Hi, we keep getting asked for a sight glass on CF100 ports, and I'd like our own. It's for labs and coating plants that watch or measure a process inside an ultra-high-vacuum chamber. It has to lie wholly within the flange, because customers lay camera mounts flat on the outside and run shutters close behind the port. They want at least 90 mm of clear view and at least 80% of the light through from 0.4 to 1.6 micrometres.

It bolts to ISO 3669 ports: 151.6 mm outside, 19.8 thick, sixteen 8.4 mm holes on 130.3 for M8 bolts at about 20 N m with 16 mm washers. The usual copper gasket is 120.45 x 101.8 x 2 mm, in a 120.6 recess, with the knife tip on 115.3 and 0.65 below the bolting face. Chambers run at 5e-10 mbar with normal air outside, and a relief valve keeps them from ever going above outside pressure. They get baked at 350 C, and I want 50 bakes out of one. Helium leak has to be under 1e-9 mbar l/s, and service people must be able to check every joint with helium while it's bolted up.

Plan on 600 a year in lots of 50, and aim for about 250 euros each to make. We're an ordinary vacuum hardware firm: welding, sheet work, machining, grinding, furnaces, cleaning and leak testing in house or close by, and suppliers for castings, forgings, ceramics, optics, brazing, plating and wire-cutting. Use whatever makes sense.

The designer's answer:

## What the port and the bake demand

The port fixes the outside, bolts, recess and knife edge. I am free only in the middle, over a depth of 19.8 mm. Heights below are measured from the air face.

- **Air pressure.** One atmosphere on a 106.35 mm free face is 0.1013 x π/4 x 106.35² = 900 N, always towards the chamber.
- **Bake.** Stainless steel grows about 17 ppm/K and a sealing glass about 5. From 20 to 350 C, a 50.8 mm radius in steel outgrows the glass side by 50.8 x 11.9e-6 x 330 = 0.20 mm. This decides the layout.
- **Washers.** A 16 mm washer on 130.3 reaches in to 114.3 mm, which limits any pocket in the air face.

## Holding glass in steel that outgrows it

| Option | Verdict |
|---|---|
| Glass clamped on rubber | Rubber does not survive 350 C |
| Glass clamped on soft metal rings | An 8 mm band for screws inside 114.3 leaves about 98 mm of glass; its seal scrubs 49 x 11.9e-6 x 330 = 0.19 mm at every bake |
| Glass fused straight into the flange | Cooling from an anneal near 510 C leaves 11.9e-6 x 490 = 0.58% mismatch, well past the steel's elastic limit |
| Glass on a tube standing out from the flange | Flexible, but in the way of the camera mount, or of the shutters if it points inwards |
| Glass on a straight sleeve inside the flange | Fits, but the seal takes the air load in shear |
| Glass on a stepped sleeve inside the flange | Chosen: the steps flex, and one is a shoulder under the glass |

The sleeve is a nickel-iron-cobalt sealing alloy that grows like the glass. One end is fused to the glass and the other welded to the flange, so the mismatch is taken by thin metal.

## Choosing the window

Sapphire and silica pass a wider band of light than we need and cost more. Common borosilicate 3.3 misses the sleeve's growth by about 1.8 ppm/K: 63,000 x 1.8e-6 x 490 = 56 MPa locked into the glass. Type 7056 matches, and two uncoated faces reflect about 4% each, leaving roughly 92%.

The disc is bought polished, 110 x 5.08 mm. Taken as simply supported, its stress is 1.2 x 0.1013 x (53.2/5.08)² = 13 MPa, in tension on the vacuum face. At 4 mm it would be 22 MPa. A cautious 7 MPa would need 7 mm of glass, and the extra 2 mm would come out of the sleeve's 2.5 mm straight waist or the glass's clearance under the air face. The 5.08 mm disc is of usual thickness, which also helps the cost, but its 13 MPa stays open: a long-term strength sum that includes the sleeve's pull in a bake must clear it, or the disc goes to 7 mm.

The glass lies 2 mm under the air face, so a flat mount cannot touch it.

## A sleeve that bends before the glass does

From the weld at 17.8 mm to the glass at 7.08 mm there are 10.7 mm to work in. The sleeve is 0.6 mm sheet, inside diameters as follows:

- **Neck, 100.56 mm:** turned to a 0.5 mm wall and 101.56 outside.
- **Waist, 104.5 mm:** free to flex, 0.65 mm from the flange.
- **Cup, 109.4 mm:** its edge is buried in the glass, which wraps round it to 111.6 mm.

Both steps slope 30 degrees from the face. Air presses the glass onto the lower one, so the seal is pushed shut.

Plain compression in the neck is only 900/(π x 101 x 0.5) = 5.7 MPa. Bending where the sleeve leaves the glass is larger, by estimate up to 120 MPa against a yield of 340 when cold; the lower yield at 350 C has still to be set against it.

The neck cannot stay elastic in a bake. It is forced out by 11.9e-6 x 330 = 0.39%, and the alloy yields at about 340/138,000 = 0.25%. Bending beside the weld adds to that, by estimate to about 1.2% at the skin in a 400 C bake. That is more than the 0.5% it can spring through from yield to yield, so it works plastically out and back, and its life is counted in bakes.

## One weld, with its crevice facing the air

The neck slides into a 101.6 H7 bore with 0.02 to 0.055 mm a side and butts on a ledge. The ledge sets the window's height and takes the air load. A laser welds through the butt from the vacuum side without filler, so the crevice behind it opens to air and traps nothing in the chamber.

A groove 1.8 mm wide and 1 mm deep separates the weld lip from the heavy ring, so the heat stays in the lip. The crest is 0.3 mm below the floor inside the knife edge. The closed gasket's face lies 1 mm under the bolting face, so it clears the floor by 0.2 mm and the crest by 0.5 mm.

## Biting the gasket and finding a leak

Two tips, each 0.65 mm down, close to 1.3 mm on 2 mm of copper: each bites 0.35 mm. The flank falls outward at 20 degrees and drives the copper against the recess wall. The bolting faces meet before the tips can.

Two slots, 1.5 x 1.5 mm, run from the recess out through the rim, midway between bolt holes. They lead helium to the gasket's edge. Their round inner ends nick the foot of the flank 1.9 mm outside the tip, while the bite reaches only 0.35/tan 20° = 1.0 mm. The 1.35 mm gap round the glass leads helium to the glass seal and the back of the weld.

The air-side pocket is 114.3 mm, right at the washers' inner edge; with the washers centred, only its 0.3 mm chamfer runs under them. The rim also has a shallow groove all round.

## Making 600 a year in lots of 50

| Piece | Material | Process | What it asks of the shape |
|---|---|---|---|
| Flange | Stainless steel 304L | Ring blank turned in two chuckings, drilled in a jig, milled, knife flank ground last | Tool radii in most turned corners; stock drill and cutter sizes; flank ground while turning so that marks run round the seal |
| Sleeve | Nickel alloy Kovar | Spun from sheet, stress-relieved, neck turned, fired and oxidised | Never narrows from neck to cup, to leave the mandrel; no bend tighter than 1.2 mm, twice the sheet |
| Window | Borosilicate glass 7056 | Bought polished disc | Plain shape; the rim is formed when it is sealed |

A ring blank avoids cutting out a core of up to (100.56/151.6)² = 44% of a solid disc. Drawing the sleeve would take several dies, set up again for each lot; one spinning mandrel forms both steps. Both choices follow from the cost aim.

## Glass first, steel last

1. Centre disc and oxidised cup in a graphite fixture. Heat the cup by induction until it sinks into the glass rim, while the polished faces stay cool.
2. Anneal near 510 C, check the strain and strip the loose oxide.
3. Slide the sealed window into the clean flange from the air side, until the neck meets the ledge.
4. Weld, leak test, clean and cap.

The flange never sees the sealing heat, and nothing is stretched to fit.

## Check against the brief

| Target | Verdict |
|---|---|
| CF100 interface | Sizes met: 151.6 x 19.8 mm, sixteen 8.4 mm holes on 130.3, recess 120.6, knife tip on 115.3 and 0.65 down. Not shown: how far 20 N m on the bolts twists the pocketed ring and strains the glass; to be worked out |
| Nothing beyond the flange | Met: glass 2 mm under the air face, weld lip 1.5 mm under the bolting face |
| Clear view of 90 mm | Met: 100.6 mm at the neck, the narrowest place |
| 80% of light, 0.4 to 1.6 micrometres | To be tested; about 92% after reflection |
| 5e-10 mbar, leak under 1e-9 mbar l/s | To be tested; only metal and glass seals |
| 50 bakes at 350 C | Not shown; the neck yields at every bake, so a strain-life sum must come before the test |
| Helium check while bolted | Met: paths to gasket, weld and glass seal |
| 250 euros | Not costed; served by the plain disc, ring blank and spun sleeve, but prices and shop hours must be added up |

Weak spots:

- The neck yields at every full bake and will one day crack beside the weld. If the sum gives it under 50 bakes, neck and lip must be redrawn.
- The glass runs at 13 MPa, above the cautious 7, and isn't cleared yet.
- The chamber must never exceed outside pressure, which would peel the seal.
- Bakes must ramp at no more than 3 C a minute, with foil over the glass. Whether customers can keep to that is a question to the buyer, not yet answered.
- A scratched window or nicked knife edge scraps the whole unit.

design.py (build123d, millimetres) builds the pieces and their assembly, and ends with product, the parts list, where each made piece names the folder of its shop programs. Its other words: joins: how the copies of a body hold; order: each copy with the way it comes from, and how far; part_of: the larger machine; yearly: how many are made in a year; spec: the ratings, loads, sizes and flows of such a product; tolerances: datums, sizes and fits that matter, by piece.

FILE: design.py
"""CF100 zero-length viewport: a glass disc fused to a thin sleeve that is welded into a knife-edge flange."""
from math import radians, tan

from build123d import *


# Flange: CF100 (DN100CF, ISO 3669), non-rotatable, 6 inch series. Its air face is z = 0.
flange_d = 151.6
flange_t = 19.8
rim_chamfer = 0.4
rim_groove_z = 12.7
rim_groove_r = 1
rim_groove_depth = 0.3
bolt_circle = 130.3
bolt_count = 16
bolt_hole_d = 8.4  # clears M8 and 5/16 inch bolts
hole_chamfer = 0.2
hole_start = 180 / bolt_count  # the leak slots lie midway between two holes
slot_count = 2
slot_w = 1.5
slot_depth = 1.5
slot_angle = -38

# Seat of the CF100 copper gasket (ISO 3669)
recess_d = 120.6
knife_d = 115.3
knife_z = flange_t - 0.65
floor_z = flange_t - 1.2
flank_angle = 20
back_angle = 20  # from the axis
root_z = knife_z - (recess_d - knife_d) / 2 * tan(radians(flank_angle))
back_d = knife_d - 2 * (knife_z - floor_z) * tan(radians(back_angle))
root_r = 0.5  # at the foot of the recess wall
back_r = 0.4  # at the foot of the knife's inner side

# Weld lip and the bores behind it
bore_d = 101.6
lip_d = 102.8
lip_z = floor_z - 0.3  # keeps the bead clear of the gasket
bead_r = 0.45  # the lip's crest, which melts into the sleeve's end as one round bead
seat_z = lip_z - 0.5  # ledge under the crest: the sleeve butts on it, which sets the window's height
seat_r = 0.2
relief_d = 106.4
relief_z = floor_z - 1
bore_z = 14.5  # where the bore leaves the sleeve's neck
clear_d = 107  # room for the sleeve's waist to flex
pocket_d = 114.3
pocket_depth = 10
pocket_r = 0.5
edge_break = 0.3

# Window: a plain polished disc, whose rim flows into the cup and round its edge when it is sealed
disc_d = 110  # before sealing
glass_d = 111.6
glass_t = 5.08
glass_z = 2  # sunk under the air face
glass_round = 1.5
seal_z = glass_z + 2  # the sleeve's edge, buried in the glass
wrap_t = 0.5  # glass outside the cup
wrap_h = 1

# Sleeve; diameters are inside, but for fit_d
sleeve_t = 0.6
neck_t = 0.5  # the neck is turned to its fit before the glass goes on
fit_d = bore_d - 0.04  # slips into the bore, close enough to weld without filler
fit_z = bore_z - 0.1
fit_chamfer = seat_r  # clears the corner of the seat
neck_d = fit_d - 2 * neck_t
neck_z = 13.3
waist_d = 104.5
cup_d = glass_d - 2 * (wrap_t + sleeve_t)
cup_z = 6.2
step_slope = tan(radians(30))  # of both steps, from the face
bend_r = 3 * sleeve_t
sleeve_line = [  # the inside, from the weld to the glass
    (neck_d / 2, seat_z),
    (neck_d / 2, neck_z),
    (waist_d / 2, neck_z - (waist_d - neck_d) / 2 * step_slope),
    (waist_d / 2, cup_z + (cup_d - waist_d) / 2 * step_slope),
    (cup_d / 2, cup_z),
    (cup_d / 2, seal_z),
]
span_d = cup_d - 2 * (glass_z + glass_t - cup_z) / step_slope  # the glass's free face

service_c = [-100, 400]  # at 3 C a minute at most; a full bake works the neck past yield and spares the glass


def corners(sketch, *points):
    """The sketch's vertices at these (radius, height) points."""
    return [sketch.vertices().sort_by_distance(point)[0] for point in points]


def make_flange():
    with BuildPart() as flange:
        # Ring with the window's pocket, the stepped bore and the sleeve's seat
        with BuildSketch(Plane.XZ) as ring:
            Polygon((pocket_d / 2, 0), (flange_d / 2, 0), (flange_d / 2, flange_t), (neck_d / 2, flange_t),
                    (neck_d / 2, seat_z), (bore_d / 2, seat_z), (bore_d / 2, bore_z), (clear_d / 2, bore_z),
                    (clear_d / 2, pocket_depth), (pocket_d / 2, pocket_depth), align=None)
            chamfer(corners(ring, (flange_d / 2, 0), (flange_d / 2, flange_t)), rim_chamfer)
            chamfer(corners(ring, (pocket_d / 2, 0), (clear_d / 2, pocket_depth), (bore_d / 2, bore_z)), edge_break)
            fillet(corners(ring, (pocket_d / 2, pocket_depth), (clear_d / 2, bore_z)), pocket_r)
            fillet(corners(ring, (bore_d / 2, seat_z)), seat_r)
            with Locations((flange_d / 2 - rim_groove_depth + rim_groove_r, rim_groove_z)):
                Circle(rim_groove_r, mode=Mode.SUBTRACT)
        revolve(axis=Axis.Z)

        # Gasket recess with the knife edge, weld relief and weld lip
        with BuildSketch(Plane.XZ) as seat:
            Polygon((0, flange_t), (0, seat_z), (neck_d / 2, seat_z), (neck_d / 2, lip_z), (lip_d / 2, lip_z),
                    (lip_d / 2, relief_z), (relief_d / 2, relief_z), (relief_d / 2, floor_z), (back_d / 2, floor_z),
                    (knife_d / 2, knife_z), (recess_d / 2, root_z), (recess_d / 2, flange_t), align=None)
            fillet(corners(seat, (recess_d / 2, root_z)), root_r)
            fillet(corners(seat, (back_d / 2, floor_z)), back_r)
            fillet(corners(seat, (neck_d / 2, lip_z), (lip_d / 2, lip_z)), bead_r)
        revolve(axis=Axis.Z, mode=Mode.SUBTRACT)

        # Bolt holes, chamfered on both faces
        for face in (Plane.XY.offset(flange_t), Plane.XY.rotated((180, 0, 0))):
            with Locations(face), PolarLocations(bolt_circle / 2, bolt_count, hole_start):
                CounterSinkHole(bolt_hole_d / 2, bolt_hole_d / 2 + hole_chamfer, counter_sink_angle=90)

        # Leak-check slots, from the recess wall out through the rim
        with BuildSketch(Plane.XY.offset(flange_t)):
            with PolarLocations((recess_d + flange_d) / 4, slot_count):
                SlotCenterToCenter((flange_d - recess_d) / 2, slot_w)
        extrude(amount=-slot_depth, mode=Mode.SUBTRACT)
    return flange.part


def make_sleeve():
    with BuildPart() as sleeve:
        with BuildSketch(Plane.XZ) as wall:
            with BuildLine():
                FilletPolyline(*sleeve_line, radius=bend_r)
                offset(amount=sleeve_t, side=Side.LEFT)
            make_face()
            with Locations((fit_d / 2, fit_z)):
                Rectangle(sleeve_t, lip_z - fit_z, align=Align.MIN, mode=Mode.SUBTRACT)
            chamfer(corners(wall, (fit_d / 2, seat_z)), fit_chamfer)
        revolve(axis=Axis.Z)
    return sleeve.part


def make_window():
    """The disc as sealed, with its air face at z = 0: it fills the sleeve's cup and wraps its edge in a bead."""
    edge, cup_outside = seal_z - glass_z, cup_d / 2 + sleeve_t
    with BuildPart() as window:
        with BuildSketch(Plane.XZ) as disc:
            Polygon((0, 0), (glass_d / 2, 0), (glass_d / 2, edge + wrap_h), (cup_outside, edge + wrap_h),
                    (cup_outside, edge), (cup_d / 2, edge), (cup_d / 2, cup_z - glass_z), (span_d / 2, glass_t),
                    (0, glass_t), align=None)
            fillet(corners(disc, (glass_d / 2, 0)), glass_round)
            fillet(corners(disc, (glass_d / 2, edge + wrap_h)), 0.8 * wrap_t)
            fillet(corners(disc, (cup_d / 2, cup_z - glass_z)), bend_r)
        revolve(axis=Axis.Z)
    return window.part


if __name__ == "__main__":
    assembly = Compound(children=[
        Location((0, 0, 0), (0, 0, slot_angle)) * make_flange(),  # Flange-1
        Location((0, 0, 0)) * make_sleeve(),  # Sleeve-1
        Location((0, 0, glass_z)) * make_window(),  # Window-1
    ])

product = {
    "name": "CF100 zero-length vacuum viewport",
    "yearly": 600,
    "part_of": "vacuum chamber",
    "pieces": {
        "Flange": {"folder": "flange", "material": "stainless steel 304L", "finish": "stainless steel"},
        "Sleeve": {"folder": "sleeve", "material": "nickel alloy Kovar", "finish": "nickel alloy Kovar"},
        # 7056 is the sealing glass for Kovar: both grow 5.1 ppm/K, and they shrink alike from the anneal
        "Window": {"bought": f"polished glass disc {disc_d} x {glass_t}, sealing borosilicate 7056",
                   "material": "borosilicate glass 7056", "finish": "clear", "grams": 110},
    },
    "joins": [
        # Matched glass-to-metal seal: the oxidised cup is heated by induction and sinks into the disc's rim,
        # while a graphite fixture centres both and keeps the polished faces cool; annealed afterwards
        ["Window-1", "Sleeve-1", "weld"],
        # Laser weld on the vacuum side, through the butt of neck and seat; the crevice behind it opens to air
        ["Sleeve-1", "Flange-1", "weld"],
    ],
    "order": [
        {"group": "sealed window", "steps": [
            {"put": ["Sleeve-1"]},
            {"put": ["Window-1"], "from": [0, 0, -1], "travel": 10},
        ]},
        {"put": ["Flange-1"]},
        {"put": ["@sealed window"], "from": [0, 0, -1], "travel": 25},
    ],
    "spec": {
        "mates": [["Flange-1", "CF100 flange", [0, 0, flange_t], [0, 0, 1]]],
        "vacuum": ["Flange-1", "Sleeve-1", "Window-1"],
        "mbar": 1e-10,
        "bake_c": service_c[1],
        "range_c": service_c,
        "celsius": service_c,
        "size": [flange_d, flange_d, flange_t],
        "grams": 1300,
        "loads": [{"on": "Window-1", "newtons": 900, "way": [0, 0, 1], "at": [0, 0, glass_z]}],
    },
    "tolerances": {
        "Flange": {
            "general": "ISO 2768-mK",
            "datums": [[0, (recess_d + flange_d) / 4, flange_t], [0, recess_d / 2, flange_t - 0.3]],  # land, wall
            "features": [
                {"at": [0, recess_d / 2, flange_t - 0.3], "size": [0, 0.1], "ra": 1.6},  # centres the gasket
                # Knife edge, all round: its inner side sets the tip's circle, its sealing flank the tip's height
                {"at": [0, (3 * knife_d + back_d) / 8, (3 * knife_z + floor_z) / 4], "place": 0.05, "ra": 0.8},
                {"at": [0, (3 * knife_d + recess_d) / 8, (3 * knife_z + root_z) / 4], "place": 0.03, "ra": 0.4},
                {"at": [0, (relief_d + back_d) / 4, floor_z], "place": 0.05, "ra": 1.6},  # clears the gasket
                {"at": [0, bore_d / 2, seat_z - 1], "size": "H7", "position": 0.1, "ra": 1.6},  # takes the neck
                {"at": [0, neck_d / 2 + seat_r, seat_z], "place": 0.05, "ra": 1.6},  # the sleeve's seat
                *[{"at": [hole.position.X, hole.position.Y, flange_t / 2], "d": bolt_hole_d, "size": "H12",
                   "position": 0.2} for hole in PolarLocations(bolt_circle / 2, bolt_count, hole_start)],
            ]},
        "Sleeve": {
            "general": "ISO 2768-mK",
            "datums": [[0, neck_d / 2 + seat_r, seat_z], [0, fit_d / 2, seat_z - 1]],  # weld edge, neck
            "features": [{"at": [0, fit_d / 2, seat_z - 1], "size": "h7", "ra": 1.6}]},  # gauged on its plug
    },
}
